**Background**

A horticultural research station scouts tomato rows for whitefly, leaf miner and grey mould by hand. It needs a driving robot with a jointed arm that holds a camera to the leaves, and later carries the station's own test tools. Similar stations bring demand to 10 robots a year. Their workshops have hand tools, a drill press and one technician.

**Goals**

- Carry tools of up to 10 kg, and reach at least 1.1 m from the arm's own upright axis.
- Hold the camera level at least 1.8 m above the floor.
- Feel contact with stems and wires.
- Drive at 1.2 m/s between rows and climb 10% ramps, on concrete and damp soil.
- Work 3.5 hours on a charge.
- Allow worn or failed units to be exchanged on site.

**Constraints**

- Rows are 1.2 m wide between obstacles. The robot turns round in a headland 1.8 m wide.
- At most 220 kg ready to run, for the van's ramp.
- Tools fit a face to ISO 9409-1-50-4-M6.
- The station's chargers are for 48 V lithium batteries.
- People work in the same rows. The robot must stop before it touches anyone in its path; stop functions to ISO 13849-1, PL d.
- Warm, humid air and splashing water: IP54.
- Build cost at most €45,000 each, in batches of ten.

The maker is a general machine builder. It mills, turns, welds, prints plastics, and cuts and folds sheet. It buys castings, forgings, mouldings, extrusions, gears, springs, rubber goods, circuit boards and surface treatment from the usual trade suppliers.

The designer's answer:

**What the row and the tool demand**

The row fixes the width and the headland fixes the steering. The 10 kg tool, held at full stretch, fixes the arm. Every kilogram near the wrist also loads the shoulder, so the arm is sized from the tool back to the base.

**Turning in 1.8 m**

Steered front wheels on a 748 mm wheelbase with 35° of lock turn at 0.748/tan 35° = 1.07 m. The outer tyre then sweeps a circle of over 3.2 m, which is too much. Castors would sink in damp soil. So four driven wheels steer by skidding. The tyres' corners stay within a 1.54 m circle, and the width over the tyres is 2 × (452 + 82.5) = 1,069 mm.

Skidding costs torque. At 207 kg, with a tool on, each wheel carries about 508 N. With a friction of 0.8, a turn on the spot needs at most 508 × 0.8 × 374/452 = 336 N at each tyre, or 60 N m at its 178 mm radius. A bought 400 W gearmotor for each wheel gives 45 N m continuously and 110 N m at peak, so turns must be short. A 10% ramp, with 10% of rolling resistance on soft ground, needs 207 × 9.81 × 0.2 × 0.178/4 = 18 N m.

Each axle runs in two ball bearings of its own. Side force goes into 6 mm steel side plates, and a 20 mm bar ties each pair together low down. Two dowels locate each wheel frame on a plate welded inside the box. Their holes are reamed after welding, with the frames set true.

**Arm over the front axle**

An arm in the middle would spend 652 mm of its reach getting past the bumper. Over the front axle it loses only 278 mm, and the control cabinet sits over the rear axle as a counterweight. The battery lies low between them.

Stretched sideways with 10 kg, the arm's moment of about 263 N m moves the centre of mass 263/(207 × 9.81) = 0.13 m, and the tyres' middles stand 0.45 m out. Stretched ahead, I estimate that the rear wheels lift at 3.2 m/s² of braking, while a full stop reaches 3.5 m/s² or more. So full speed is allowed only with the arm folded over the base. Otherwise the drivers are held to 0.3 m/s, where the energy could lift the robot by only v²/2g = 5 mm.

**Three joint sizes, one design**

Six axes place the camera at any angle. One joint size throughout would save drawings. But a large motor, gear and bearing weigh 2.5 kg against 0.55 kg for the small set. Three large sets at the wrist would add 1.94 × 9.81 × 3.68 = 70 N m at the shoulder, giving 333 N m against a peak of 330. So there are two large joints, one medium and three small.

Each has a frameless motor, a 100 to 1 strain wave gear and a crossed roller bearing, all bought.

| Joint | Need at full stretch | Rated | Peak |
|---|---|---|---|
| Shoulder | 263 N m (tool 98 N × 1.305 m = 128; the links are the rest) | 3.3 × 100 × 0.75 = 247 N m | 330 N m |
| Elbow | 118 N m | 120 N m | 150 N m |
| Wrist 1 | about 19 N m, tool's mass at the flange | 28 N m | 55 N m |

When power fails, a spring drops a pin between the arms of a steel star on the motor shaft. The star slips at 3.8 N m in a large joint, or 380 N m at the output. That holds the stretched arm and spares the gear in a hard stop.

**Links and pedestal**

The links are 6061 tubes with 3 mm walls, 108 and 86 mm across. At its bored end the upper tube sees 330 N m over 21,400 mm³, or 15 MPa. The edge of the dowel's hole there sees about three times that, 46 MPa, against a fatigue strength of about 95 MPa for 6061-T6, so the tube's strength is ample. Turned fittings are bonded in and clocked by a dowel. The arm stands on two 80 mm aluminium profiles between folded steel cheeks.

**Ten a year, without hard tooling**

The cost aim decides the processes. Joint housings are sand cast in A356: a pattern is affordable, and a core makes the wire passage. Six caps per robot, in three sizes, don't repay injection moulds, so they are printed in PA12. Hubs, flanges and shafts are turned. Chassis sheet is laser cut and folded, so its holes come with the blank; some are then tapped, and the dowel holes are reamed later.

Decks, lid and shelf are aluminium. In steel of the same thickness they would add about 19 kg and, with a tool on, take the robot past 220 kg.

**Power, wires and the camera lead**

Running 3.5 h at a mean 400 W takes 1,400 Wh. A 48 V, 30 Ah pack would hold 1,440 Wh when new, and ageing would use up that margin. So the pack has 40 Ah, which leaves 48 × 40 × 0.8 = 1,536 Wh when worn to 80%, and it has the nominal voltage of the site's chargers. There is no room for it to grow sideways, so it is 168 mm high, in a box of 193 mm. There is no mains on board.

One power pair and one bus pair run from board to board through the hollow joints. The camera's coax passes rotary joints in base, shoulder and elbow, so it isn't twisted there. Past the forearm it hangs free, which keeps the wrists slim. The price is range: while it is plugged in, wrists 1 and 3 stay within 45° of the working pose, and wrist 2 within a quarter turn to one side of it. Beyond that it snaps off its socket.

**People in the row**

A laser scanner looks out under each end. At full speed its field reaches 1.1 m past the bumper. The motors brake the base from 1.4 m/s in 0.4 s and 0.28 m. If they fail, the wheel brakes stop it within an estimated 0.8 m. Stop buttons sit on the chassis and on the pendant.

**Keeping water out, and getting in**

A rubber band covers each arm seam and its screws; foam seals caps, tool flange, lid and cabinet door. The bay floors are vented, so the units on them are sealed themselves.

The box gets its shelf of electronics first. Frames and decks are then set true and dowelled, and bays, pedestal, wheels, battery and cabinet follow. The arm follows from the foot outward, wires threaded through before bands and caps go on. For service, a joint comes off whole once its wires are unplugged and its bands and rim screws are out. With the bay's cover off, its unit is unplugged, unscrewed, lifted 22 mm and drawn out.

**Check against the brief**

- Payload 10 kg: missed as a full rating. At full stretch the shoulder is at least 6% over its continuous torque. With the wrist turned to put the tool face furthest out, the elbow needs 118 + 98 × 0.05 = 123 N m of its 120. Those poses are for short holds, which the controller enforces by the heat that it reckons from each motor's current. The miss stays open: the station has yet to say whether short holds will do, and if not, shoulder and elbow need stronger motors. A straight arm sloped to 1.1 m of reach needs 263 × 1.1/1.305 = 222 N m, plus 98 × 0.07 = 7 with the tool face furthest out. That is 229 of the shoulder's 247 N m, so its motor's heat has to be tested there. The force sensor is rated at 200 N and 20 N m; tool and flange take 99.5 N, which leaves 100 N for acceleration and contact.
- Reach: met, 1,305 mm to the last wrist axis.
- Camera height: met with its lead plugged in. The forearm can rise to 41° from upright: 817 + 613 + 432 + 120 + 95 = 2,077 mm, less up to 50 mm to level the camera, which dips 7° on its bracket.
- Contact sensing: to be tested, with the camera and with a 10 kg tool. Under that tool a 100 N sensor would have 100 − 99.5 = 0.5 N left, so the sensor has twice the range; whether it still feels a stem has to be tested.
- Tool face: met, ISO 9409-1-50-4-M6.
- Row and headland: met in size, 1,069 mm and 1.54 m with the arm folded. Whether the field of a side scanner fits into the (1.8 − 1.54)/2 = 0.13 m beside a turn has to be tested.
- Speed: met, 1.4 m/s with the arm folded; 0.3 m/s otherwise.
- Ramp: met, 18 of 45 N m.
- Running time: 1,536/400 = 3.8 h on paper with a pack worn to 80%; to be tested.
- 48 V charging: met in nominal voltage only. The chargers' end voltage, current and plug must be asked of the station, and matched to the lithium iron phosphate pack and its 20 A socket.
- Mass: 197 kg estimated. Two more scanners would add about 2 kg, and a tool 10 kg: 209 of 220 kg, which is too close for an estimate, so the robot has to be weighed before release.
- Stopping for people: missed at the sides, which have no scanner; to be tested ahead and behind. Turns on the spot are held to 0.3 m/s. An arm stretched ahead reaches the end of the scanner's field. Scanners must guard both sides too. Their place has to be worked out: between the wheels, the tyres hide the ground beside them, and outside the tyres, the scanners widen the robot. While the arm is out, the fields must reach past its tool by the stopping distance, which has to be measured; in a row they end at the plants, and the controller limits the arm's reach so that it stays out of the next row.
- PL d: the controller and scanners are rated for it; the whole chain is to be validated.
- IP54: to be tested.
- Exchange on site: met for arm joints and bay units, and for the battery and the shelf's units, which lift out once lid, straps, plugs and screws are off; to be tested for the cabinet's units, which are screwed on from below, and for the wheel motors, which come out inward between the side plates.
- Cost: not costed, so the €45,000 isn't shown; suppliers' prices and the maker's hours for a batch of ten have to be added up first. One joint design, sand castings, printed caps and laser-cut sheet serve it.

The joints have no hard stops, so the wires rely on the controller's limits.

The model that follows doesn't have the side scanners yet. They must be added, and all fields set, before release.

design.py (build123d, millimetres) builds the pieces and their assembly, and ends with product, the parts list, where each made piece names the folder of its shop programs. Its other words: bodies: what moves as one, the first standing still; joins: how the copies of a body hold; joints: a tree, each at 0 in the pose drawn; stops: copies that meet at the end of a range; couples: gears, screws, belts and cables; rolls: how it runs on the floor; cables: drawn only; order: each copy with the way it comes from, and how far; show: about six seconds of the product at work; along: threaded on before the wire is fixed; yearly: how many are made in a year; spec: the ratings, loads, sizes and flows of such a product; drives: what moves each axis; tools: tool points with their payload. Part 1 of 5:

FILE: design.py
"""Greenhouse scouting robot: a skid-steered base with a six-axis arm, its cabinet and a wrist camera."""

import functools
import math
from collections import defaultdict
from contextlib import contextmanager
from dataclasses import dataclass, replace

from build123d import *


# ---- Fasteners
PITCH = {2.5: 0.45, 3: 0.5, 4: 0.7, 5: 0.8, 6: 1, 8: 1.25, 10: 1.5, 20: 1.5}
CLEAR = {2.5: 2.9, 3: 3.4, 4: 4.5, 5: 5.5, 6: 6.6, 8: 9, 10: 11}
HEAD = {2.5: 4.5, 3: 5.5, 4: 7, 5: 8.5, 6: 10, 8: 13}
COUNTERBORE = {3: 6, 4: 8, 5: 10}
FLATS = {3: 5.5, 4: 7, 5: 8, 6: 10, 8: 13, 10: 16}
NYLOC = {5: (4.7, 6.2), 6: (5.2, 7)}  # height of the hexagon, and with the collar
CLINCH = {3: (4.2, 6.3, 1.5), 4: (5.4, 7.9, 2), 6: (8.7, 11, 4)}  # hole, body, its height
SINK = 2.24  # a countersunk head, in screw diameters
SUNK = 0.2  # such a head lies this far under a round face
SLIP = 0.05  # play of a spigot, taken off the shaft
CLOSE = 0.01  # play of the H7/h6 pilots that centre a strain wave set
RETAINED = 0.02  # play of a bearing's or an encoder ring's seat, which is pushed home by hand
BOND = 0.06  # play of a bonded seat
TIGHT = 0.02  # interference of a pressed seat
CAM_GRIP = 1 / 600  # interference of a wave generator's seat, in diameters: it is tight in the widest H7 bore
RUBBER_GRIP = 0.4  # interference of a rubber plug, bush or seal
NIP = 0.05  # a clamp meets its bearing ring this far before its seat, and then lands; each seat is cut to the measured width of its own bearing
JOURNAL = 0.01  # a k5 seat for a ball bearing
LEAD_IN, JOURNAL_LEAD_IN = 0.5, 0.2
CENTRE_HOLE = 3  # depth of the 60 degree centre in a shaft's end


# ---- Arm joints. z runs from the housing's output face to its cap, x towards its port.
@dataclass(frozen=True)
class JointSize:
    name: str
    d: float  # housing
    wall: float  # at the cap seam
    axis: float  # output face to the port's axis
    port: float  # joint axis to the port's face
    top: float  # output face to the top of the cap
    seam: float  # the slanted cap seam, on the axis
    slant: float
    cap_round: float
    band: float  # width of the seam band and of the sleeve under it
    spigot: float  # output flange, and the sleeve's bore
    radial: tuple  # screws under the band: size, length, count
    mouth: tuple  # recess for the clamp ring: diameter, depth
    ring_screws: tuple  # size, length, count, circle
    bearing: tuple  # crossed roller: bore, outside, width
    seal: tuple  # bore, outside, width
    dish: float  # recess in the output flange
    flange_screws: tuple  # size, length, count, circle
    hub_back: float  # the flexspline's seat
    gear: int  # frame size of the strain wave set: pitch circle in tenths of an inch
    spline: tuple  # circular spline: outside, width
    spline_screws: tuple  # size, length, count, circle
    cup: tuple  # flexspline: boss, bore, boss thickness, boss to circular spline
    cup_screws: tuple  # size, length, count, circle
    nut_ring: float  # thickness of the tapped ring inside the flexspline
    cam_hub: float  # the wave generator's hub stands this far past the spline
    ball: tuple  # motor shaft bearings: number, bore, outside, width
    shoulder: float  # of the motor shaft, beside its bearings
    tube: tuple  # cable tube: outside, wall
    bush: tuple  # steadies the cable tube in the motor shaft: outside, length
    web: float  # back of the wall between gear and motor
    motor: tuple  # stator outside, stack, length over windings, stator bore, rotor bore
    star: tuple  # brake star: outside, hub, its seat on the shaft, thickness, screw circle of its clutch plate, radius of the pin
    star_arm: tuple  # width at the hub and at the tip, radius at the root
    pin: tuple  # brake pin, and the thread on its solenoid's nose
    spring: tuple  # wave spring of the brake's clutch: sheet, waves
    preload: tuple  # wave washer behind the floating motor bearing: sheet, waves
    bell: tuple  # end bell: outside, inside, screw circle, screw length
    posts: tuple  # standoffs: count, length over the board
    encoder: float  # diameter of both encoder rings
    wire: float  # power wires of 2.5, 1.5 or 0.5 mm2
    bus: tuple  # power plugs beside the board's hole and at its notch, and how far the first stands from the axis
    bridge: tuple  # the first transistor of the board's three half bridges
    rated: float
    peak: float
    speed: float
    grams: tuple  # circular spline, flexspline, wave generator, stator, rotor, outer and inner bearing ring
    motor_torque: float

    r = property(lambda s: s.d / 2)
    seat = property(lambda s: s.d - 2 * BAND_SUNK)
    band_bore = property(lambda s: s.seat - BAND_STRETCH)
    pitch_d = property(lambda s: s.gear * 2.54)
    bearing_z = property(lambda s: s.mouth[1])
    bearing_back = property(lambda s: s.bearing_z + s.bearing[2])
    hub_z = property(lambda s: s.bearing_z + FLANGE_PILOT)
    cup_screw_z = property(lambda s: s.hub_z + s.cup_screws[0] + 1)
    spider_z = property(lambda s: s.dish_z + 2)
    ring_z = property(lambda s: RING_SUNK + s.ring_screws[0])
    dish_z = property(lambda s: -SEAM_GAP - s.band + DISH_DEPTH)
    spline_z = property(lambda s: s.hub_back + s.cup[3])
    web_z = property(lambda s: s.spline_z + s.spline[1])
    front_z = property(lambda s: s.web_z + s.cam_hub)
    cam_seat = property(lambda s: round((s.ball[1] - SEAT_STEP) * (1 + CAM_GRIP), 2))
    overhang = property(lambda s: (s.motor[2] - s.motor[1]) / 2)
    stack_z = property(lambda s: s.web + 1 + s.overhang)
    winding_top = property(lambda s: s.web + 1 + s.motor[2])
    lead_r = property(lambda s: s.motor[0] / 2 - 4.5)
    star_z = property(lambda s: s.winding_top + 2.5)
    bell_z = property(lambda s: s.winding_top - 2)
    step_z = property(lambda s: s.bell_z + 2)
    spring_z = property(lambda s: s.star_z - SPRING_H)
    star_top = property(lambda s: s.star_z + s.star[3])
    rear_z = property(lambda s: s.star_top + CLUTCH_T + 1)
    bell_top = property(lambda s: s.rear_z + s.ball[3] + PRELOAD_H + 1)
    solenoid_z = property(lambda s: s.bell_top - SOLENOID_SUNK)
    shaft_top = property(lambda s: s.bell_top + READER[2])
    tube_top = property(lambda s: s.bell_top + 2 * READER[2])
    magnet_z = property(lambda s: s.bell_top + (READER[2] - ENCODER_W) / 2)
    bush_z = property(lambda s: s.shaft_top - s.bush[1])
    journal_z = property(lambda s: s.bush_z - 3)
    reader_r = property(lambda s: s.encoder / 2 + AIR_GAP + READER[1] / 2)
    post_turn = property(lambda s: 180 / s.posts[0])
    board_z = property(lambda s: s.bell_top + BOARD_POST)
    board_flat = property(lambda s: s.bell[0] / 2 - BOARD_NOTCH)
    boss_z = property(lambda s: s.board_z + BOARD_T + s.posts[1])
    wire_z = property(lambda s: s.board_z + BOARD_T + PLUG_H)
    gap_r = property(lambda s: (s.bell[0] / 2 + s.r - s.wall) / 2)
    rim_r = property(lambda s: s.r - s.wall - 0.7)
    core = property(lambda s: min(s.wire, MOTOR_CORE))
    port_top = property(lambda s: s.axis + s.spigot / 2 - 9)
    drop_x = property(lambda s: s.bell[0] / 2 + 8)


SEAM_GAP = 1  # between a housing and the sleeve that its output turns
BAND_T, BAND_SUNK, BAND_STRETCH = 2, 1.5, 2  # a seam band is stretched over its seat
O_RING, O_RING_CORNER = 1, 1.4  # cord, and the chamfer of the output flange that squeezes it 18% into the corner of its sleeve
FLANGE_PILOT, DISH_DEPTH, RING_SUNK = 3, 5, 0.5
NECK_UNDER = 0.3  # a port's radius is this much under its barrel's
CAP_WALL, CAP_POCKET, CAP_FLOOR = 2.5, 7.5, 2
CAP_WASHER = (3.1, 6.4, 1)  # a bonded seal under each screw of a cap
CAP_RIM, CAP_STEP = 4, 0.7  # the rim along the seam: its width, and how far it stands proud
ODD_TURN = 6  # one screw of each seam stands off its even place, so that the seam closes one way only; it is the joint's zero mark
GASKET_T, GASKET_GAP = 2, 1.4  # foam, squeezed 30% when the cap lands on its standoffs
BOARD_T, BOARD_HOLE, BOARD_NOTCH, BOARD_POST, BOARD_WINDOW = 1.6, 18, 6, 12, (16, 9)
READER = (17, 9, 5)  # along the ring, away from it, along the shaft
READER_SCREWS, READER_TURN, AIR_GAP, ENCODER_W = 11, 90, 0.3, 3.5
READER_PIN = (3, 16)  # a dowel through both read heads sets their air gap
SOLENOID, SOLENOID_PLUNGER, BRAKE_STROKE = (16, 13), (8, 6), 2  # diameter and height of body and plunger
SOLENOID_SUNK, SOLENOID_POCKET, SOLENOID_PITCH = 3, 16.5, 1
LEAD_SLOT, GROMMET = (16, 7), (1.4, 6, 1)  # the motor's plug passes the slot; wall, barrel and flange height of the slit grommet that then lines it
SOLENOID_TURN, LEAD_TURN = 330, 155
PRELOAD_H, PRELOAD_W = 1, 2  # working height and width of the wave washer behind the floating motor bearing
SEAT_STEP, TUBE_STEP = 1, 0.6  # wave generator and encoder rings stop on shoulders of this much on the diameter
HEAT_BLOCK, HEAT_SCREWS, HEAT_SCREW_L, GAP_PAD = (19, 24, 11), 8.2, 16, 1.5  # leads the bridge's heat into the end bell
LEG_PITCH, FET_PITCH = 8.2, 8.2  # half bridges, and the two transistors of each
STAR_ARMS = 3
CLUTCH_T, CLUTCH_SCREW, SPRING_H, SPRING_FREE = 2, 8, 1.8, 3
GEAR_RATIO, SHIM_T = 100, 0.2
# Every socket lies flat on top of a driver board, under the cap. The plugs that are threaded through a cable tube pass its bore: XT30 10.2 x 5.2, Nano-Fit 5.6 x 5
PLUG_REACH = {"XT30": 23, "MR30": 22, "Nano-Fit": 17.5, "GH": 4.5, "SH": 4.1}  # from a socket's place to the back of its mated plug
PLUG_PEGS = (1.7, 2.5, 7.18)  # Nano-Fit socket: holes, apart, ahead of its pins
PLUG_H, SIGNAL_H, SIGNAL_IN, CAN_LANE, READER_LANE, TUBE_LANE = 2.7, 1.5, 1.7, 11, 5.5, 1.8  # where the wires meet a driver board
MOTOR_CORE, CAN_D, SIGNAL_D = 2.2, 1.8, 0.9
CABLE_BEND, COAX_D, COAX_TURN, COAX_LANE = 3.8, 2.8, -15, -11
COAX_JOINT, SPIDER, SPIDER_LEG = (7, 15), (19, 10, 7), 2  # rotary joint: diameter, length; its holder: seat, hub, height
GUIDE_IN, GUIDE_LIP, GUIDE_SLIT = 0.75, 0.6, 3.5  # a wire guide holds the wires this far off the cable tube's mouth
GUIDE_ARM, GUIDE_SLOT, GUIDE_ROOT = 1.2, 0.8, 4  # the sprung arms of a thick wire guide, the slot behind them and the web that carries them
PRINT_PLAY = 0.2  # of a printed seat

# Rated, for the large and medium joints: what the motor gives for good through a gear of 75% efficiency. The high-torque gear sets of sizes 32 and 25 bear 281 and 140 N m on average.
LARGE = JointSize("Large", d=149, wall=5, axis=84, port=91, top=170, seam=143, slant=13.5, cap_round=14, band=11, spigot=137, radial=(4, 12, 12),
                  mouth=(142, 10), ring_screws=(5, 12, 8, 131), bearing=(80, 120, 16), seal=(95, 110, 8), dish=108, flange_screws=(6, 30, 12, 68), hub_back=31,
                  gear=32, spline=(110, 14), spline_screws=(5, 25, 12, 100), cup=(52, 26, 6.8, 23.8), cup_screws=(5, 25, 8, 40), nut_ring=6, cam_hub=6.2,
                  ball=(6805, 25, 37, 7), shoulder=30, tube=(18, 1), bush=(20, 20), web=87, motor=(100, 21, 33, 75, 62), star=(84, 62, 51, 1.5, 44, 40), star_arm=(7, 4, 6),
                  pin=(6, 10), spring=(0.6, 5), preload=(0.4, 4), bell=(128, 106, 117, 25), posts=(4, 10), encoder=44, wire=2.6, bus=("XT30", "XT30", 19), bridge=(-19, -27), rated=247, peak=330, speed=120,
                  grams=(445, 178, 267, 670, 235, 402, 298), motor_torque=3.3)
MEDIUM = JointSize("Medium", d=116, wall=4.5, axis=66, port=71, top=135, seam=112.5, slant=14, cap_round=10, band=11, spigot=104, radial=(4, 12, 8),
                   mouth=(108, 8), ring_screws=(4, 10, 8, 99), bearing=(60, 90, 13), seal=(70, 80, 6), dish=72, flange_screws=(5, 30, 12, 49), hub_back=25,
                   gear=25, spline=(85, 10), spline_screws=(4, 16, 12, 75), cup=(40, 20, 5.3, 21.8), cup_screws=(4, 20, 8, 30), nut_ring=5, cam_hub=5.2,
                   ball=(6804, 20, 32, 7), shoulder=24, tube=(14, 1), bush=(16, 15), web=69, motor=(85, 15, 24, 63, 51), star=(68, 51, 42, 1.5, 36, 32), star_arm=(6, 3.5, 6),
                   pin=(6, 10), spring=(0.45, 5), preload=(0.5, 3), bell=(100, 84, 92, 25), posts=(4, 6), encoder=36, wire=2.2, bus=("Nano-Fit", "XT30", 12), bridge=(-15, -23), rated=120, peak=150, speed=180,
                   grams=(210, 84, 126, 365, 135, 173, 127), motor_torque=1.6)
SMALL = JointSize("Small", d=90, wall=4, axis=58, port=61, top=112, seam=92, slant=17, cap_round=8, band=9, spigot=80, radial=(3, 8, 8),
                  mouth=(87, 5.5), ring_screws=(2.5, 8, 8, 81.5), bearing=(60, 76, 8), seal=(66, 72, 4), dish=58, flange_screws=(4, 20, 8, 50), hub_back=17,
                  gear=20, spline=(70, 7.5), spline_screws=(3, 12, 12, 62), cup=(32, 16, 4.3, 21.3), cup_screws=(3, 16, 8, 24), nut_ring=4, cam_hub=2.7,
                  ball=(6802, 15, 24, 5), shoulder=17, tube=(10, 1), bush=(12, 10), web=53.5, motor=(60, 10, 19, 43, 33), star=(47, 36, 31, 1, 25, 22), star_arm=(4, 3, 3),
                  pin=(4, 8), spring=(0.45, 4), preload=(0.3, 3), bell=(76, 58, 67, 20), posts=(3, 6), encoder=26, wire=1.5, bus=("Nano-Fit", "Nano-Fit", 9), bridge=(-10.5, -13.6), rated=28, peak=55, speed=180,
                  grams=(130, 56, 84, 138, 54, 50, 40), motor_torque=0.5)
ROOT = replace(SMALL, name="Root", band=14, spigot=78, radial=(4, 12, 12))  # the seam at the forearm's root bears the elbow's moment
LONG_PORT = 76  # the second wrist housing has a longer neck

# ---- Arm links
SHOULDER_HEIGHT, UPPER_ARM, FOREARM, ELBOW_OFFSET, TOOL_LENGTH = 181, 613, 572, 137, 117
POSE = (-40.5, 25, 61, -93.5, 173.5, 180)  # base, shoulder, elbow, wrists
AXIS_RANGE, ELBOW_RANGE = 360, 160  # the elbow's joint can turn as far as the others, but at 160 degrees the wrist reaches the shoulder
FOOT_D, FOOT_RIM, FOOT_CONE = 190, 24, 80
FOOT_H = SHOULDER_HEIGHT - LARGE.axis - SEAM_GAP
FOOT_CIRCLE, FOOT_HOLE, FOOT_SEAT, FOOT_POCKET, FOOT_WASHER = 170, 8.5, 22, 18, (8.4, 16, 1.6)
DOWEL_D, DOWEL_L, DOWEL_TURN, DOWEL_SLOT = 8, 20, 75, 11
SOCKET_Z, SOCKET_FLAT, SOCKET_D, SOCKET_SPOT = 52, 79, 20, 32
UPPER_TUBE, FORE_TUBE, TUBE_WALL, TUBE_LAP = 108, 86, 3, 30
TUBE_SKIM, LAP_GLUE = 1, 0.15  # each end of a link tube is bored out by the first; its fitting leaves the second for epoxy
LINK_PIN, LINK_PIN_SUNK = (5, 8), 0.1  # a dowel through tube and lap clocks each fitting
FLARE_L, FLARE_R, UPPER_COLLAR_L, FORE_COLLAR_L = 46, 62, 8, 6
UPPER_TUBE_L = UPPER_ARM - LARGE.port - MEDIUM.port - FLARE_L - UPPER_COLLAR_L
ELBOW_FACE, ELBOW_PORT, ELBOW_FULL = ELBOW_OFFSET - MEDIUM.axis - SEAM_GAP, 80, 2.2
FORE_TUBE_L = FOREARM - ELBOW_PORT - SMALL.port - 2 * FORE_COLLAR_L
LEAD_ENTRY, LEAD_ENTRY_TURN = 45, -40  # the camera's lead plugs into the forearm this far from its wrist end
COAX_SOCKET, COAX_PITCH = (9, 12, 6, 6), 0.75  # head with its plug, height, thread, depth
TOOL_FACE = SMALL.axis - TOOL_LENGTH
TOOL_BACK = -47  # of the tool flange
TOOL_RIM, TOOL_WEB = TOOL_BACK + GASKET_GAP, (-27, -31)  # the room behind the web takes the leads of sensor and socket
TOOL_GASKET = (83, 88)  # narrow, so that it leans on the sensor with a few newtons only, which are tared
SENSOR_D, SENSOR_CIRCLE, SENSOR_TURN = 70, 50, 22.5
TOOL_SOCKET_Z, TOOL_SOCKET_PITCH, TOOL_SOCKET_DEEP, TOOL_SOCKET_SPOT = -18, 0.5, 7, (12, 0.5)
ISO_CIRCLE, ISO_RECESS, ISO_SPIGOT, ISO_STEP, ISO_DOWEL = 50, 31.5, 63, 6, 6  # ISO 9409-1-50-4-M6
BRACKET_D, BRACKET_T, BRACKET_SUNK, STALK_W, STALK_H, SHELF_L, SHELF_T, CAMERA_DIP = 86, 8, 3, 38, 94, 44, 6, 7
BRACKET_SLEEVE, BRACKET_GRIP = (6.4, 8, BRACKET_T - BRACKET_SUNK), 0.1  # metal sleeves take the screws' preload off the plastic
CAMERA, CAMERA_SCREWS = (122, 32, 30), (20, 36)

# ---- Chassis. The arm stands at -x, the cabinet at +x.
WHEEL_X, TYRE_D, TYRE_W, TYRE_Y, LUGS, LUG_H = 374, 356, 165, 452, 11, 12
KERB_RIB, KERB_RIB_D = 4, 260  # a ring on each sidewall, inside the lugs
AXLE_Z = TYRE_D / 2
BOX_L, BOX_W, BOX_Z, BOX_TOP, BOX_T, BOX_LIP = 566, 460, 312, 505, 2, 22
LID_T, LID_W = 3, 471
LID_SEAL, LID_GAP, LID_SEAL_IN = 6, 4, 13  # foam, squeezed a third by the latches
LID_TOP = BOX_TOP + LID_GAP + LID_T
LID_FRAME = (BOX_L / 2 - BOX_LIP - 2, BOX_W / 2 - BOX_LIP - 2)  # angles under the lid, which stiffen it and centre it in the rim
BOX_BOLT_X, BOX_BOLT_Z = 213, (330, 371, 412)
DOUBLER_X, DOUBLER_Z, DOUBLER_T = (200, 278), (318, 432), 8  # welded inside each corner of the box
FRAME_DOWEL, FRAME_DOWEL_AT = (8, 16), ((249, 418), (265, 332))  # two dowels carry a wheel frame's moment into the doubler, and the screws only clamp
FRAME_REAM = FRAME_DOWEL[0] - TIGHT  # side plate, box and doubler are drilled and reamed as one, after welding, with frames, ties and decks bolted up true
GLAND_HOLE, GLAND_BORE, BOX_GLAND_Z = 20.5, 12.5, 410
BOX_GLANDS = {-1: (-160, -110, -60, 0, 60, 110, 160), 1: (-160, -110, -60, 60, 110)}  # in the front and the rear wall
RAIL_X, RAIL_Z, RAIL_L, RAIL_W, RAIL_H, RAIL_FOOT, RAIL_PITCH = 77, 378, 108, 24, 15, 11, 17
UPRIGHT_W, UPRIGHT_T, UPRIGHT_TOP, UPRIGHT_KNEE, UPRIGHT_SET, UPRIGHT_SLOT = 38, 4, 545, 466, 16, (6, 40, 18)
LATCH_X, LATCH_Z, LATCH_W, LATCH_SCREWS, LATCH_BAIL, CATCH_Y, CATCH_SCREWS = 249, 467, 44, (32, -26), (37, 5), 222, 13
PLATE_T, PLATE_BEND = 6, 8
SIDE_Y = BOX_W / 2 + PLATE_T
DECK_X, DECK_END, DECK_W, DECK_Z, DECK_LOW = 285, 505, 550, 448, 372
DECK_TOP = DECK_Z + PLATE_T
DECK_SCREW_X, DECK_SCREW_Y, APRON_SCREW_Z = (-70, -55, -19, 19, 55, 70), 255.5, (385, 420)
LEDGE_W = DECK_W / 2 - SIDE_Y
SIDE_OUTLINE = [(448, 75), (300, 75), (300, 268), (284, 277), (200, 315), (200, 436), (214, 480), (281, 480), (281, DECK_Z),
                (DECK_END - PLATE_T - PLATE_BEND, DECK_Z), (DECK_END - PLATE_T, DECK_Z - PLATE_BEND), (DECK_END - PLATE_T, DECK_LOW - 4)]
NOSE_OUTLINE = [(511, 349), (539, 300), (610, 296), (610, 214), (650, 214), (650, 140), (500, 140)]
TAIL_OUTLINE = [(484, 287), (448, 170)]
PORT_HOLE, PORT_AT, PANEL_DEEP = 20.5, (471, 408), 25  # charge socket and key switch
SPARE_Z = 428  # a screw closes the spare fixing hole between the frame's tubes
CABLE_WAY_Z = 245
FRAME_D, FRAME_WALL, FRAME_R, FRAME_X, FRAME_Y, FRAME_TOP, FRAME_LOW, FRAME_START, FRAME_DROP = 25, 2.5, 50, 56, 345, 424, 97, 31, 62
TIE_D, TIE_THREAD = 20, 14  # a bar between each pair of side plates takes the side force of skid steering
MOTOR_PLATE_T, MOTOR_PLATE_Z, MOTOR_CIRCLE, MOTOR_D, MOTOR_L = 8, (-45, 62), 70, 80, 270
MOTOR_FACE = FRAME_Y - MOTOR_PLATE_T / 2
AXLE_BALL, AXLE_BEARINGS, AXLE_STUB, AXLE_FLANGE = (6005, 25, 47, 12), (11, 57), (20, 36), 10  # from the gearmotor's face
AXLE_SPIGOT, MOTOR_SPIGOT = (56, 1), 8  # the axle housing reaches through the motor plate to this far from the gearmotor, whose spigot it takes
CIRCLIP_T, CIRCLIP_GROOVE, CIRCLIP_SLOT, CIRCLIP_LUG, CIRCLIP_B, CIRCLIP_HOLE, CIRCLIP_GAP = 1.75, 49.5, 1.85, 6.4, 4.4, 2.5, 7.3  # DIN 472 47 x 1.75
HUB_RING, HUB_NECK = (25, 35, 2), 40  # a DIN 988 support washer lies between the bearing and the hub's keyed neck
HUB_START = AXLE_BEARINGS[1] + AXLE_BALL[3] + HUB_RING[2]
HUB_FLANGE, HUB_FACE, HUB_T, HUB_PILOT, HUB_NOSE, HUB_END, WHEEL_CIRCLE = 112, 108, 15, 58, 42, 141, 92
DRIVE_KEY, HUB_KEY = (6, 6, 28, -18), (8, 7, 40, 110)  # DIN 6885: width, height, length, place
KEY_DEPTH, HUB_WASHER, AXLE_THREAD = {6: 3.5, 8: 4}, (10.5, 30, 5), 17
WHEEL_TORQUE, TOP_SPEED = (45, 110), 1400  # N m rated and peak, mm a second
RIM_D, RIM_W, RIM_T, RIM_STEPS = 176, 148, 2.5, (148, 134, 121)
STOP_AT, STOP_TILT, STOP_BOX, STOP_SCREWS, STOP_T = (298, 333), 25, (68, 27, 53), (40, 54), 4
STOP_FLOOR, STOP_THREAD, STOP_WAY = 8, 6.5, 30  # its fixing holes are blind; its gland hangs through the bracket
BUMPER_D, BUMPER_WALL, BUMPER_R, BUMPER_X, BUMPER_Z, BUMPER_LOW, BUMPER_BOLT_Z = 40, 2, 60, 632, 276, 135, (160, 195)
BUMPER_SLEEVE = (12, 2.5, 39)  # outside, wall, length: the screws clamp through it, and don't crush the tube
BAY_X, BAY_Z, BAY_SIDE, BAY_END = (285, 488), 275, 388, 368
BAY_MIDDLE, BAY_TOP = sum(BAY_X) / 2, BAY_Z + BOX_T
BAY_W, BAY_RIMS = BOX_W - 8, (34, 15)  # floor and cover stay clear of the side plates; the floor's inner rim stands up, its outer one hangs
BAY_NUT_X, BAY_NUT_Y, BAY_NUT_Z = 70, 217, (305, 350)  # in the flanges of a cheek
BAY_UNIT_X, BAY_LIFT = 362, 22  # unplugged and unscrewed, a unit is lifted this far and drawn out between bumper and apron
BAY_VENTS = (70, 8, 16, 4, 130)  # slots in its floor: length, width, pitch, count on each side, the first one's y
BAY_SCREWS = ((298, 374), (475, 351), (298, 298), (475, 298))
BAY_GLAND_X, BAY_GLANDS, SCANNER_GLAND = 468, (135, 175), (432, -175)  # on both sides of the unit's way out
BAY_EARTH = (462, 105)
SCANNER, SCANNER_X, SCANNER_Z, SCANNER_SCREWS = (96, 107, 80), 462, 172, (26, 70)  # it hangs upside down under a bay, and looks out below the bumper
HANGER, HANGER_FOOT, HANGER_SCREWS = (44, 130), 25, (26, 162)
AERIAL_AT, AERIAL_L, AERIAL_LEAN = (480, 150), 118, 35
BEAM, BEAM_L, BEAM_PORTS, BEAM_ROOM, BEAM_TOP, BEAM_SPARE = 80, 444, 40, 24, 636, 183
BEAM_THREAD, BEAM_PORT_THREAD = 12, 22
PEDESTAL_W, PEDESTAL_TOP, RIB_X, RIB_TOP = 180, 634, (-87, -37, 37, 87), 12

# ---- Equipment in the chassis
SHELF, SHELF_POSTS, SHELF_GAP = (510, 400, 5), ((-235, -100, 100, 235), 185), 6
SHELF_TOP = BOX_Z + BOX_T + SHELF_GAP + SHELF[2]
BATTERY, BATTERY_POSTS, BATTERY_SIGNAL, STRAP_X, STRAP_W, STRAP_FOOT = (310, 260, 168), (-100, 108), (100, 94), 105, 30, 26
STRAP_PAD, STRAP_GAP = (250, 6), 4  # foam under each strap: length and thickness; it is squeezed a third
SPACER_D, BATTERY_STOPS = 12, 75
UNIT_FOOT, UNIT_POCKET = 3, 10  # the units on the shelf are screwed down from above
UNITS = {  # length, width, height, screws apart along x and y
    "Wheel driver": (80, 130, 32, 0, 110), "Contactor": (56, 62, 62, 0, 44), "Fuse block": (56, 104, 34, 0, 90), "Converter": (62, 90, 30, 0, 70),
    "Network switch": (110, 46, 26, 90, 0), "Safety controller": (140, 56, 45, 120, 0), "Precharge resistor": (22, 70, 16, 0, 54),
    "Brake relay": (45, 70, 30, 0, 54), "Computer": (140, 220, 68, 90, 110), "Arm supply": (140, 225, 50, 90, 110),
    "Arm controller": (130, 200, 60, 100, 170), "Brake resistor": (60, 215, 30, 0, 190), "Camera interface": (80, 110, 30, 60, 90)}
SHELF_UNITS = (("Wheel driver", -208, 0), ("Wheel driver", 208, 0), ("Contactor", -198, -164), ("Contactor", -198, -99), ("Precharge resistor", -241, -120),
               ("Fuse block", 200, -128), ("Converter", -200, 125), ("Network switch", 0, 168), ("Safety controller", 0, -167), ("Brake relay", 205, 125))
ON_SHELF = {name for name, _, _ in SHELF_UNITS}
BAY_UNITS = ((-1, "Computer"), (1, "Arm supply"))
CABINET_UNITS = (("Arm controller", 65, -75), ("Brake resistor", -70, 0), ("Camera interface", 88, 105))

# ---- Cabinet and pendant
CABINET, CABINET_X, CABINET_Z, CABINET_T, CABINET_LIP, PANEL_LIP = (315, 480, 234), 442.5, 548, 1.5, 22, 22
STAND_T, STAND_Y, STAND_IN, STAND_FOOT, CABINET_BOLTS = 3, 232, 188, 460, (128, 205)
DOOR, LOCK_Y = (286, 480, 15), -173
SILL = (CABINET[0] - 2 * CABINET_LIP, CABINET[1] - 2 * PANEL_LIP)  # a wall round the opening sheds the water that runs under the door's skirt
DOOR_SEAL, DOOR_SEAL_GAP, DOOR_SEAL_LAP = 6, 4, (3, 8)  # foam, squeezed a third on the sill; it reaches this far outside and inside it
LOCK_DEEP, LOCK_SQUARE, LOCK_TURN, TONGUE_T, TONGUE_RAMP = 18, 7, 90, 3, (3.8, 2.4)
HINGE_X, HINGE_SCREWS, HINGE_IN, HINGE_LOW, DOOR_SWING = 70, 24, 14, 18, 90
HINGE_W, HINGE_LEAF, HINGE_T, HINGE_BARREL, HINGE_PIN = 44, 40, 3, 12, 6
HINGE_PIVOT = (HINGE_T + HINGE_BARREL / 2 + 0.3, -DOOR[2])
CABINET_EARTH, DOOR_EARTH, LUG = (-70, -150), (20, 180), (8.5, 1.7, 20, 4.8)  # studs, and the width, palm, length and barrel of a ring terminal
LOUVRE, LOUVRE_T, LOUVRE_RIM, LOUVRE_AT, LOUVRE_SLATS, FAN, FAN_T, FAN_SCREWS = 144, 12, 14, (-71, 104), 9, 120, 25, 105
LOUVRE_NOTCH, LOUVRE_NOTCH_UP = (10, 3, 2), 20  # for a screwdriver's blade
FILTER, FILTER_T, FILTER_ROOM = 130, 6, 5  # a mat lies in the back of each louvre
LOUVRE_BOSS = 8  # its screw bosses reach through the panel
COVER, COVER_AT, COVER_SCREWS = (80, 100), (91, 141), (68, 86)
HANDLE_L, HANDLE_H, HANDLE_D, HANDLE_Z = 130, 42, 16, 142
HOOK_Z, HOOK_L, HOOK_W, HOOK_T, HOOK_SCREW_Z = 212, 78, 50, 4, (130, 190)
COIL = (125, 300)  # half width and height of the loops on the hook
CABINET_GLANDS, CABINET_GLAND_Z = (-170, -125, 125, 170), 90
PENDANT, PENDANT_AT, PENDANT_TILT, PENDANT_H, PENDANT_CUT = (226, 300), (435, 5), 3, 32, (32, 70)
PENDANT_SKIRT, PENDANT_WALL, PENDANT_LEAD, PENDANT_SCREWS = 9, 2.5, 8, ((-55, 143), (80, 143))
PENDANT_RECESS = (90, 5, 1)  # length, height, depth; one in each end of the back
PENDANT_FLOOR, PENDANT_LEAD_Z = 3.3, -9  # under its screws, and where its lead leaves
PENDANT_FEET, PENDANT_FOOT = (130, 200), (20, 3)  # rubber feet keep it from sliding when the base brakes
SCREEN, SCREEN_X, PENDANT_STOP, PENDANT_POWER = (163, 261), 14, (-90, 0), (-84, 72)  # the active area of a 12.1 inch panel, 16 to 10
SCREEN_PANEL, SCREEN_BOX = (175, 275, 6), (80, 140, 15)  # the panel, and the case of its controller behind it
SCREEN_TAPE, SCREEN_ROOM, SCREEN_RIB = 1, 1, 2  # foam tape on the glass, room round it, and the wall of the rib beside it

# ---- Strain relief bush of the pendant's lead
RELIEF_HOLE = 14  # panel hole, diameter
RELIEF_FLATS = 12.6  # panel hole, across its two flats
RELIEF_PANEL = 3  # thickest panel; the thinnest is 0.8
RELIEF_HEAD = 17  # head, largest width
RELIEF_HEAD_T = 7.2  # head stands out from the panel
RELIEF_LENGTH = 18  # length in all
RELIEF_CORD_W = 8  # cord width
RELIEF_CORD_H = 8  # cord height; equal to the width if round

# ---- P-clips that keep the arm's cable off the far wheels
ARM_CABLE = 11
CLIP_W, CLIP_T, CLIP_BEND, CLIP_GAP = 10, 1.2, 1, 0.2  # band: width, thickness, inside radius of its upper leg; its screw closes the gap between the legs
CLIP_REACH, CLIP_END = 13.5, 18.5  # from the cable's axis to the screw, and to the end of the legs
CLIP_RISE, CLIP_LEGS = ARM_CABLE / 2 + CLIP_T, 2 * CLIP_T + CLIP_GAP
STAND_CLIP_X, STAND_CLIP_Z = (375, 500), 515  # two hang on the far stand, and one on each far rail

UP = (Align.CENTER, Align.CENTER, Align.MIN)
DOWN = (Align.CENTER, Align.CENTER, Align.MAX)


# ---- Features that many pieces share
def polar(r, angle, z=0):
    return (r * math.cos(math.radians(angle)), r * math.sin(math.radians(angle)), z)


def circle_of(diameter, count, z=0, turn=0, flip=False):
    """Places on a bolt circle; their z points up, or down if flipped."""
    return [Pos(polar(diameter / 2, turn + k * 360 / count, z)) * Rot(180 * flip, 0, 0) for k in range(count)]


def corners(dx, dy, z=0):
    return sorted({(x * dx / 2, y * dy / 2, z) for x in (-1, 1) for y in (-1, 1)})


def facing(at, way):
    return Plane(origin=at, z_dir=way).location


def half_section(*points):
    """The half section of a round piece from (diameter, z) corners; a third figure breaks that corner."""
    line = []
    for k, (d, z, *broken) in enumerate(points):
        here = Vector(d / 2, z)
        beside = [Vector(p[0] / 2, p[1]) for p in (points[k - 1], points[(k + 1) % len(points)])]
        line += [here + (other - here).normalized() * broken[0] for other in beside] if broken else [here]
    with BuildSketch(Plane.XZ, mode=Mode.PRIVATE) as section:
        with BuildLine():
            Polyline(line, close=True)
        make_face()
    return section.sketch


def ring_section(bore, outside, z0, z1):
    return half_section((bore, z0), (outside, z0), (outside, z1), (bore, z1))


def strip(plane, points, t, r):
    """The section of bent sheet: its middle line through the points, with an inside radius r."""
    with BuildSketch(plane, mode=Mode.PRIVATE) as section:
        with BuildLine():
            FilletPolyline(*points, radius=r + t / 2)
        trace(line_width=t)
    return section.sketch


def tapped(size, thread):
    """A blind tapped hole that goes down from z = 0, for a screw that enters by `thread`."""
    pitch = PITCH[size]
    deep = thread + 1.5 * pitch
    with BuildPart(mode=Mode.PRIVATE) as hole:
        Cylinder(size / 2, deep, align=DOWN)
        Cylinder(round(size - pitch + 0.001, 1) / 2, deep + 2 * pitch, align=DOWN)
    return hole.part


def reamed(d, depth):
    """A blind reamed hole, with the drilled end that the reamer doesn't reach."""
    with BuildPart(mode=Mode.PRIVATE) as hole:
        Cylinder(d / 2, depth, align=DOWN)
        Cylinder(round(d - 0.2, 1) / 2, depth + 1, align=DOWN)
    return hole.part


def through(d, depth):
    """A plain hole that goes down from z = 0."""
    with BuildPart(mode=Mode.PRIVATE) as hole:
        Cylinder(d / 2, depth, align=DOWN)
    return hole.part


def drill(hole, places):
    with Locations(*places):
        add(hole, mode=Mode.SUBTRACT)


def radial_places(s, diameter):
    """The ring of screws under a seam band, on that diameter, pointing outward."""
    count = s.radial[2]
    return [Rot(0, 0, (k + 0.5) * 360 / count + ODD_TURN * (k == 0)) * Pos(diameter / 2, 0, -SEAM_GAP - s.band / 2) * Rot(0, 90, 0) for k in range(count)]


def sink_sleeve(s, at):
    """Countersunk holes through a sleeve."""
    size = s.radial[0]
    head, hole, wall = SINK * size, CLEAR[size], (s.seat - s.spigot) / 2
    with BuildPart(mode=Mode.PRIVATE) as sunk:
        revolve(half_section((0, SUNK), (head + 4 * SUNK, SUNK), (hole, -SUNK - (head - hole) / 2), (hole, -wall - 1), (0, -wall - 1)), Axis.Z)
    drill(sunk.part, [at * place for place in radial_places(s, s.seat)])


def cut_sleeve(s, at):
    """The end of a casting that takes an output flange or a collar: band seat, bore and screw holes."""
    face, floor = -SEAM_GAP, -SEAM_GAP - s.band
    with BuildPart(mode=Mode.PRIVATE) as waste:
        revolve(half_section((0, floor), (s.spigot, floor), (s.spigot, face, LEAD_IN), (s.seat, face), (s.seat, floor), (s.d + 2, floor), (s.d + 2, 1), (0, 1)), Axis.Z)
    drill(waste.part, [at])
    sink_sleeve(s, at)


# ---- Joint pieces, in three sizes
def port_frame(s, port):
    """Where the output face of a joint would stand, were it fitted to this port."""
    return Pos(port + SEAM_GAP, 0, s.axis) * Rot(0, 90, 0)


def seam_plane(s):
    return Plane.XY.offset(s.seam).rotated((0, -s.slant, 0))


def neck(s, port):
    """The port's neck, which flows from its round end into the barrel."""
    end, r, inside = port - s.band, s.r - NECK_UNDER, s.r - 1

    def saddle(side, angle):
        c, n = math.cos(math.radians(angle)), math.sin(math.radians(angle))
        return polar(inside, side * 86 * c * (1 + (0.2 * n - 0.1) * n * n), s.axis + (r + 2) * n)

    def hoop(side, x, radius):
        return Edge.make_three_point_arc((x, 0, s.axis - radius), (x, side * radius, s.axis), (x, 0, s.axis + radius))

    angles = range(-90, 91, 10)
    faces = [Face(Wire([hoop(side, x, radius) for side in (1, -1)])) for x, radius in ((end, r), (-5, s.r / 2))]
    for side in (1, -1):
        root = Edge.make_spline([saddle(side, angle) for angle in angles], parameters=list(angles))
        faces += [Face.make_surface_from_curves(hoop(side, end, r), root), Face.make_surface_from_curves(root, hoop(side, -5, s.r / 2))]
    return Solid(Shell(faces)).fix()


@functools.cache
def housing_body(s, port, ahead=0, past=0):
    """The outside of a T-shaped housing; its output and port ends stand out by `ahead`, its cap end by `past`."""
    with BuildPart(mode=Mode.PRIVATE) as body:
        with Locations((0, 0, -ahead)):
            Cylinder(s.r, ahead + s.top + past, align=UP, rotation=(0, 0, 180))
        add(neck(s, port))
        with BuildSketch(Plane.YZ.offset(port - s.band)):
            with Locations((0, s.axis)):
                Circle(s.r - 2 * NECK_UNDER)
        extrude(amount=s.band + ahead)
    return body.part


@functools.cache
def housing_room(s, port, past=0):
    """The cored room that joins the port to the cap end, round the sleeve that holds gear and motor."""
    sleeve, collar = s.bell[0] + 6, s.bearing_back + 6
    with BuildPart(mode=Mode.PRIVATE) as room:
        with BuildSketch(Plane.YZ):
            with Locations((0, s.axis)):
                Circle(s.spigot / 2 - 3)
        extrude(amount=port + past)
        revolve(half_section((0, 0), (s.d - 2, 0), (s.d - 2, collar), (sleeve, collar + (s.d - sleeve) / 2), (sleeve, s.step_z), (0, s.step_z)), Axis.Z, mode=Mode.SUBTRACT)
        with Locations((0, 0, s.step_z)):
            Cylinder(s.r - s.wall, s.top + past - s.step_z, align=UP, rotation=(0, 0, 180))
    return room.part


def housing_bores(s):
    """Diameter, from, to: the bores cut from the output end, and those cut from the cap end."""
    front = [(s.mouth[0], 0, s.bearing_z + NIP), (s.bearing[1] + RETAINED, s.bearing_z + NIP, s.bearing_back), (s.spline[0] + 1, s.bearing_back, s.spline_z),
             (s.spline[0] + CLOSE, s.spline_z, s.web_z), (round(s.pitch_d) + 3, s.web_z, s.web_z + 1.2), (s.ball[2] - 3, s.web_z + 1.2, s.front_z)]
    back = [(s.ball[2] + RETAINED, s.front_z, s.web), (s.motor[0] - 2, s.web, s.stack_z), (s.motor[0] + BOND, s.stack_z, s.bell_z), (s.bell[0], s.bell_z, s.step_z)]
    return front, back


def ring_screw_places(s, z):
    return circle_of(s.ring_screws[3], s.ring_screws[2], z, 180 / s.ring_screws[2], flip=True)


def housing(s, port):
    with BuildPart() as part:
        add(housing_body(s, port))
        split(bisect_by=seam_plane(s), keep=Keep.BOTTOM)
        add(housing_room(s, port), mode=Mode.SUBTRACT)
        front, back = housing_bores(s)
        steps = [(d, z) for d, *span in front + back for z in span]
        revolve(half_section((0, 0), *steps, (0, s.step_z)), Axis.Z, mode=Mode.SUBTRACT)
        for d, z, way in ((s.bearing[1], s.bearing_z + NIP, 1), (s.ball[2], s.web, -1)):  # lead-ins
            revolve(half_section((0, z), (d + 2 * LEAD_IN, z), (d, z + way * LEAD_IN), (0, z + way * LEAD_IN)), Axis.Z, mode=Mode.SUBTRACT)
        cut_sleeve(s, port_frame(s, port))
        size, length, _, _ = s.ring_screws
        drill(tapped(size, length - s.bearing_z + s.ring_z), ring_screw_places(s, s.bearing_z))
        size, length, count, circle = s.spline_screws
        drill(tapped(size, length - s.spline[1]), circle_of(circle, count, s.web_z, flip=True))
        drill(tapped(3, s.bell[3] - s.bell_top + s.bell_z), circle_of(s.bell[2], s.posts[0], s.bell_z))
    return part.part


def clamp_ring(s):
    """Presses the split outer ring of the output bearing shut, and holds the seal. It dishes a quarter of a degree before its rim lands."""
    outside, collar, bore = s.mouth[0] - 0.2, s.bearing[1], s.seal[1]
    with BuildPart() as part:
        revolve(half_section((bore, RING_SUNK, 0.3), (collar, RING_SUNK), (collar, s.ring_z), (outside, s.ring_z), (outside, s.bearing_z, 0.3), (bore, s.bearing_z)), Axis.Z)
        drill(through(CLEAR[s.ring_screws[0]], s.bearing_z), ring_screw_places(s, s.ring_z))
    return part.part


def output_flange(s):
    """Carries the next link on its rim, and clamps the output bearing's inner ring against the hub."""
    front, bore = -SEAM_GAP - s.band, s.tube[0] - 2 * s.tube[1] + 1
    size, length, _ = s.radial
    seat = s.spider_z + SPIDER[2]
    mouth = [(bore, s.dish_z, 3)] if s is SMALL else [(bore, seat + 3), (SPIDER[0], seat), (SPIDER[0], s.dish_z, s.spider_z - s.dish_z)]
    with BuildPart() as part:
        revolve(half_section((s.dish, front), (s.spigot - SLIP, front, O_RING_CORNER), (s.spigot - SLIP, -SEAM_GAP), (s.seal[0], -SEAM_GAP), (s.seal[0], s.bearing_z, LEAD_IN),
                             (s.bearing[0] - SLIP, s.bearing_z), (s.bearing[0] - SLIP, s.hub_z - NIP, LEAD_IN), (bore, s.hub_z - NIP), *mouth, (s.dish, s.dish_z)), Axis.Z)
        drill(tapped(size, length + SUNK - (s.seat - s.spigot) / 2), radial_places(s, s.spigot))
        size, _, count, circle = s.flange_screws
        drill(through(CLEAR[size], s.hub_z - s.dish_z), circle_of(circle, count, s.hub_z))
    return part.part


def output_hub(s):
    """Joins the flexspline to the output bearing, and carries the cable tube. The flexspline's screws go in from the output side."""
    boss, pilot, _, _ = s.cup
    bore, journal, back, seat, end = s.tube[0] + BOND, s.bearing[0] - CLOSE, s.hub_back - 1, s.hub_back - SHIM_T, s.hub_back + 3
    with BuildPart() as part:
        revolve(half_section((bore, s.hub_z), (journal, s.hub_z, LEAD_IN), (journal, s.bearing_back, 0.4), (s.seal[0], s.bearing_back), (s.seal[0], back, 0.3), (boss, back),
                             (boss, seat), (pilot - CLOSE, seat), (pilot - CLOSE, end, LEAD_IN), (bore, end, LEAD_IN)), Axis.Z)
        size, _, count, circle = s.flange_screws
        drill(through(size, s.hub_back - s.hub_z), circle_of(circle, count, s.hub_back))
        size = s.cup_screws[0]
        with Locations(*cup_screw_places(s, s.hub_z)):
            CounterBoreHole(CLEAR[size] / 2, COUNTERBORE[size] / 2, s.cup_screw_z - s.hub_z, s.hub_back - s.hub_z)
    return part.part


def cup_screw_places(s, z):
    return circle_of(s.cup_screws[3], s.cup_screws[2], z, flip=True)


def cup_ring(s, t, hole):
    """A flat ring with the hole pattern of the flexspline's boss."""
    with BuildPart() as part:
        with BuildSketch():
            Circle(s.cup[0] / 2)
            Circle(s.cup[1] / 2, mode=Mode.SUBTRACT)
        extrude(amount=t)
        drill(through(hole, t), cup_screw_places(s, 0))
    return part.part


def nut_ring(s):
    return cup_ring(s, s.nut_ring, s.cup_screws[0])


def cable_tube(s):
    """Guards the wires from the motor shaft, and brings the output's angle back to its encoder. The journal for its bush and the ring's seat are ground."""
    (d, wall), ring_z = s.tube, s.magnet_z + READER[2]
    with BuildPart() as part:
        revolve(half_section((d - 2 * wall, s.hub_z), (d, s.hub_z), (d, s.journal_z), (d - SLIP, s.journal_z), (d - SLIP, ring_z), (d - TUBE_STEP, ring_z),
                             (d - TUBE_STEP, s.tube_top), (d - 2 * wall, s.tube_top)), Axis.Z)
    return part.part


def motor_shaft(s):
    """The seat of the tube's bush is bored in the chucking that turns the encoder ring's seat. Both journals and the wave generator's seat are ground in one holding."""
    bore, journal, shoulder, drum = s.bush[0] - 1, s.ball[1] + JOURNAL, s.shoulder, s.motor[4] - BOND
    drum_z, collar_z = s.stack_z - 2, s.stack_z + s.motor[1] + 2
    front, seat, cam = s.front_z + s.ball[3], s.ball[1] - SEAT_STEP, s.cam_seat
    with BuildPart() as part:
        revolve(half_section((bore, s.spline_z), (cam, s.spline_z, LEAD_IN), (cam, s.front_z), (journal, s.front_z, JOURNAL_LEAD_IN), (journal, front), (shoulder, front),
                             (shoulder, drum_z), (drum, drum_z, LEAD_IN), (drum, collar_z), (s.motor[4] + 3, collar_z), (s.motor[4] + 3, s.spring_z),
                             (s.star[2], s.spring_z), (s.star[2], s.star_top, 0.3), (shoulder, s.star_top), (shoulder, s.rear_z), (journal, s.rear_z),
                             (journal, s.magnet_z, JOURNAL_LEAD_IN), (seat, s.magnet_z), (seat, s.shaft_top, 0.3), (s.bush[0], s.shaft_top, 0.3),
                             (s.bush[0], s.bush_z), (bore, s.bush_z)), Axis.Z)
        drill(tapped(3, CLUTCH_SCREW - CLUTCH_T), circle_of(s.star[4], 3, s.star_top))
    return part.part


def brake_star(s):
    """The brake's pin drops between two of its arms. It slips on the shaft above 3.8, 1.9 or 0.55 N m, which spares the gear.

    Caught at full speed it has 0.27 J of its own (a wrist's 0.04), which its ring and tapered arms take up as a spring, with 1.8 kN on the pin at most.
    """
    outside, hub, seat, t, _, _ = s.star
    root, tip, blend = s.star_arm
    with BuildPart() as part:
        with BuildSketch() as star:
            with PolarLocations(0, STAR_ARMS):
                Polygon((hub / 2 - 1, -root / 2), (outside / 2, -tip / 2), (outside / 2, tip / 2), (hub / 2 - 1, root / 2), align=None)
            Circle(hub / 2)
            fillet([v for v in star.vertices() if Vector(v).length < hub / 2 + 0.1], blend)
            Circle(seat / 2 + 0.125, mode=Mode.SUBTRACT)
        extrude(amount=t)
    return part.part

def clutch_plate(s):
    """The wave spring presses the brake star against it."""
    with BuildPart() as part:
        with BuildSketch():
            Circle(s.star[1] / 2)
            Circle(s.shoulder / 2 + 0.125, mode=Mode.SUBTRACT)
        extrude(amount=CLUTCH_T)
        with Locations(*circle_of(s.star[4], 3, CLUTCH_T)):
            CounterSinkHole(CLEAR[3] / 2, SINK * 3 / 2, CLUTCH_T, 90)
    return part.part


def reader_place(s, z):
    return Rot(0, 0, READER_TURN) * Pos(s.reader_r, 0, z)


def reader_screw_places(s, z):
    return [reader_place(s, z) * Pos(at) for at in corners(0, READER_SCREWS)]


def solenoid_place(s, z):
    return Pos(polar(s.star[5], SOLENOID_TURN, z))


def lead_place(s):
    """The slot for the motor's lead in the top of the end bell; its x runs along the slot."""
    return Rot(0, 0, LEAD_TURN) * Pos(s.lead_r, 0, s.bell_top) * Rot(0, 0, 90)


def heat_block_place(s):
    """Under the six transistors. The wrists' bridges lose about 1 W, and need no block."""
    return Pos(s.bridge[0] + FET_PITCH / 2, s.bridge[1] - LEG_PITCH, s.bell_top)


def heat_screw_places(s, z=0):
    return [] if s is SMALL else [heat_block_place(s) * Pos(at) for at in corners(0, HEAT_SCREWS, z)]


def end_bell(s):
    """Closes the motor, and carries its rear bearing, which slides in its seat, the brake, the encoder readers and the board."""
    outside, inside, circle, _ = s.bell
    lip, seat, top = s.ball[2] - 3, s.rear_z + s.ball[3] + PRELOAD_H, s.bell_top
    with BuildPart() as part:
        revolve(half_section((inside, s.bell_z), (outside - 2 * CLOSE, s.bell_z, LEAD_IN), (outside - 2 * CLOSE, top, LEAD_IN), (lip, top), (lip, seat), (s.ball[2] + CLOSE, seat),
                             (s.ball[2] + CLOSE, s.rear_z, LEAD_IN), (inside, s.rear_z)), Axis.Z)
        drill(through(CLEAR[3], top - s.bell_z), circle_of(circle, s.posts[0], top))
        drill(tapped(3, 6), cap_screw_places(s, top))
        drill(through(2.5, top - s.rear_z), reader_screw_places(s, top))
        drill(through(READER_PIN[0] - TIGHT, top - s.rear_z), [reader_place(s, top)])
        with Locations(solenoid_place(s, top)):
            CounterBoreHole(s.pin[1] / 2, SOLENOID_POCKET / 2, SOLENOID_SUNK, top - s.rear_z)
        for at in heat_screw_places(s):
            drill(through(3, top - s.rear_z), [at])
        with BuildSketch(lead_place(s)):
            SlotOverall(*LEAD_SLOT)
        extrude(amount=s.rear_z - top - 0.3, mode=Mode.SUBTRACT)
    return part.part


def make_heat_block():
    with BuildPart() as part:
        Box(*HEAT_BLOCK, align=UP)
        with Locations(*corners(0, HEAT_SCREWS, HEAT_BLOCK[2])):
            CounterSinkHole(CLEAR[3] / 2, SINK * 3 / 2 + SUNK, HEAT_BLOCK[2], 90)
    return part.part


def board_plugs(s):
    """The kind of each plug on a driver board, and the place of its back; x points the way that its lead leaves."""
    def leaving(x, y, turn):
        return Pos(x, y) * Rot(0, 0, turn)

    inner, outer, reach = s.bus
    lead, notch, rim = lead_place(s).position, s.gap_r - CABLE_BEND * s.wire, s.bell[0] / 2 - SIGNAL_IN
    return {"tube power": (inner, leaving(0, reach, -90)), "tube bus": ("GH", leaving(CAN_LANE, reach + 2, -90)),
            "port power": (outer, leaving(notch, 0, 0)), "port bus": ("GH", leaving(notch - 4, CAN_LANE, 0)),
            "motor": ("MR30", leaving(lead.X, lead.Y - CABLE_BEND * s.core, 90)), "brake": ("SH", Rot(0, 0, SOLENOID_TURN) * Pos(rim - 1, 0)),
            "motor encoder": ("SH", leaving(-READER_LANE, rim, 90)), "output encoder": ("SH", leaving(READER_LANE, rim, 90))}


def driver_board(s):
    lead = lead_place(s).position
    pegs = [at * Pos(PLUG_PEGS[2] - PLUG_REACH[kind], y * PLUG_PEGS[1] / 2) for kind, at in board_plugs(s).values() if kind == "Nano-Fit" for y in (-1, 1)]
    with BuildPart() as part:
        with BuildSketch():
            Circle(s.bell[0] / 2)
            with Locations((s.board_flat, 0)):
                Rectangle(s.d, s.d, align=(Align.MIN, Align.CENTER), mode=Mode.SUBTRACT)  # the wires from the port rise here
            Circle(BOARD_HOLE / 2, mode=Mode.SUBTRACT)
            with Locations((lead.X, lead.Y - 1.5)):
                SlotOverall(*BOARD_WINDOW, mode=Mode.SUBTRACT)  # the motor's plug comes up here
            with PolarLocations(s.bell[2] / 2, s.posts[0], s.post_turn):
                Circle(1.6, mode=Mode.SUBTRACT)
            for at in pegs:
                with Locations(at):
                    Circle(PLUG_PEGS[0] / 2, mode=Mode.SUBTRACT)
        extrude(amount=BOARD_T)
    return part.part


def wire_guide(s):
    """A slit bush that snaps into the board's hole once the plugs are through. The wires bend over its round mouth, which doesn't turn against them."""
    bore, neck, under, over = s.tube[0] - 2 * (s.tube[1] + GUIDE_IN), BOARD_HOLE - PRINT_PLAY, s.board_z - PRINT_PLAY, s.board_z + BOARD_T
    with BuildPart() as part:
        revolve(half_section((bore, s.tube_top + 0.5, 0.3), (BOARD_HOLE - 1, s.tube_top + 0.5), (BOARD_HOLE + GUIDE_LIP, under), (neck, under), (neck, over),
                             (BOARD_HOLE + 2 * GUIDE_LIP, over), (BOARD_HOLE + 2 * GUIDE_LIP, over + GUIDE_LIP), (bore, over + GUIDE_LIP)), Axis.Z)
        fillet(part.faces().sort_by(Axis.Z)[-1].inner_wires()[0].edges(), 1.5)
        Box(BOARD_HOLE, GUIDE_SLIT, s.top, align=(Align.MAX, Align.CENTER, Align.MIN), mode=Mode.SUBTRACT)
        if s is not LARGE:  # a thick wall doesn't spring, so a slot frees two thin arms that carry the barb
            with BuildSketch() as slot:
                Circle(neck / 2 - GUIDE_ARM)
                Circle(neck / 2 - GUIDE_ARM - GUIDE_SLOT, mode=Mode.SUBTRACT)
                Rectangle(BOARD_HOLE, GUIDE_ROOT, align=(Align.MIN, Align.CENTER), mode=Mode.SUBTRACT)
                fillet([v for v in slot.vertices() if v.X > 0], GUIDE_SLOT / 4)
            extrude(amount=s.top, mode=Mode.SUBTRACT)
    return part.part


def make_coax_spider():
    """Holds a rotary joint in the middle of an output flange; the other wires pass between its legs."""
    seat, hub, high = SPIDER
    with BuildPart() as part:
        with BuildSketch():
            with PolarLocations(seat / 4, 3):
                Rectangle(seat / 2, SPIDER_LEG)
            Circle((seat - PRINT_PLAY) / 2, mode=Mode.INTERSECT)
            Circle(hub / 2)
            Circle((COAX_JOINT[0] + PRINT_PLAY) / 2, mode=Mode.SUBTRACT)
        extrude(amount=high)
    return part.part


def cap_screw_places(s, z):
    return circle_of(s.bell[2], s.posts[0], z, s.post_turn)


def cap_notches(s, width, z):
    """From each screw of a cap out through its rounded edge, so that no water stands on it."""
    with BuildSketch(Plane.XY.offset(z), mode=Mode.PRIVATE) as notches:
        with PolarLocations((s.bell[2] + s.r) / 2, s.posts[0], s.post_turn):
            SlotCenterToCenter(s.r, width)
    return notches.sketch


def cap(s):
    low, inside = s.seam - s.r, s.r - CAP_STEP - CAP_WALL
    with BuildPart(mode=Mode.PRIVATE) as room:
        with Locations((0, 0, low)):
            Cylinder(inside, s.top - CAP_WALL - low, align=UP)
        fillet(room.edges().sort_by(Axis.Z)[-1], s.cap_round - CAP_WALL)
        extrude(cap_notches(s, CAP_POCKET + 3, s.boss_z), s.top, mode=Mode.SUBTRACT)
    with BuildPart(mode=Mode.PRIVATE) as rim:
        with Locations((0, 0, low)):
            Cylinder(s.r, s.top - low, align=UP)
        fillet(rim.edges().sort_by(Axis.Z)[-1], s.cap_round)
        split(bisect_by=seam_plane(s).offset(GASKET_GAP + CAP_RIM), keep=Keep.BOTTOM)
    with BuildPart() as part:
        with Locations((0, 0, low)):
            Cylinder(s.r - CAP_STEP, s.top - low, align=UP)
        fillet(part.edges().sort_by(Axis.Z)[-1], s.cap_round)
        add(rim.part)
        add(room.part, mode=Mode.SUBTRACT)
        split(bisect_by=seam_plane(s).offset(GASKET_GAP), keep=Keep.TOP)
        extrude(cap_notches(s, CAP_POCKET, s.boss_z + CAP_FLOOR), s.top, mode=Mode.SUBTRACT)
        drill(through(CLEAR[3], CAP_FLOOR), cap_screw_places(s, s.boss_z + CAP_FLOOR))
    return part.part


def cap_gasket(s):
    stretch = 1 / math.cos(math.radians(s.slant))
    with BuildPart() as part:
        with BuildSketch():
            SlotOverall((s.d - 0.6) * stretch, s.d - 0.6)
            SlotOverall((s.d - 2 * s.wall) * stretch, s.d - 2 * s.wall, mode=Mode.SUBTRACT)
        extrude(amount=GASKET_T)
    return part.part


def seam_band(s):
    """It reaches over the running gap, and its greased edge wipes the next housing's face."""
    with BuildPart() as part:
        revolve(ring_section(s.band_bore, s.seat + 2 * BAND_T, -SEAM_GAP - s.band, 0), Axis.Z)
    return part.part


# ---- The joint pieces of each size
def make_large_housing():
    return housing(LARGE, LARGE.port)


def make_large_clamp_ring():
    return clamp_ring(LARGE)


def make_large_output_flange():
    return output_flange(LARGE)


def make_large_output_hub():
    return output_hub(LARGE)


def make_large_nut_ring():
    return nut_ring(LARGE)


def make_large_cable_tube():
    return cable_tube(LARGE)


def make_large_motor_shaft():
    return motor_shaft(LARGE)


def make_large_brake_star():
    return brake_star(LARGE)


def make_large_clutch_plate():
    return clutch_plate(LARGE)


def make_large_end_bell():
    return end_bell(LARGE)


def make_large_driver_board():
    return driver_board(LARGE)


def make_large_wire_guide():
    return wire_guide(LARGE)


def make_large_cap():
    return cap(LARGE)


def make_large_cap_gasket():
    return cap_gasket(LARGE)


def make_large_seam_band():
    return seam_band(LARGE)


def make_medium_housing():
    return housing(MEDIUM, MEDIUM.port)


def make_medium_clamp_ring():
    return clamp_ring(MEDIUM)


def make_medium_output_flange():
    return output_flange(MEDIUM)


def make_medium_output_hub():
    return output_hub(MEDIUM)


def make_medium_nut_ring():
    return nut_ring(MEDIUM)


def make_medium_cable_tube():
    return cable_tube(MEDIUM)


def make_medium_motor_shaft():
    return motor_shaft(MEDIUM)


def make_medium_brake_star():
    return brake_star(MEDIUM)


def make_medium_clutch_plate():
    return clutch_plate(MEDIUM)


def make_medium_end_bell():
    return end_bell(MEDIUM)


def make_medium_driver_board():
    return driver_board(MEDIUM)


def make_medium_wire_guide():
    return wire_guide(MEDIUM)


def make_medium_cap():
    return cap(MEDIUM)


def make_medium_cap_gasket():
    return cap_gasket(MEDIUM)


def make_medium_seam_band():
    return seam_band(MEDIUM)


def make_small_housing():
    return housing(SMALL, SMALL.port)


def make_small_clamp_ring():
    return clamp_ring(SMALL)


def make_small_output_flange():
    return output_flange(SMALL)


def make_small_output_hub():
    return output_hub(SMALL)


def make_small_nut_ring():
    return nut_ring(SMALL)


def make_small_cable_tube():
    return cable_tube(SMALL)


def make_small_motor_shaft():
    return motor_shaft(SMALL)


def make_small_brake_star():
    return brake_star(SMALL)


def make_small_clutch_plate():
    return clutch_plate(SMALL)


def make_small_end_bell():
    return end_bell(SMALL)


def make_small_driver_board():
    return driver_board(SMALL)


def make_small_wire_guide():
    return wire_guide(SMALL)


def make_small_cap():
    return cap(SMALL)


def make_small_cap_gasket():
    return cap_gasket(SMALL)


def make_small_seam_band():
    return seam_band(SMALL)


def make_root_seam_band():
    return seam_band(ROOT)


def make_long_housing():
    return housing(SMALL, LONG_PORT)
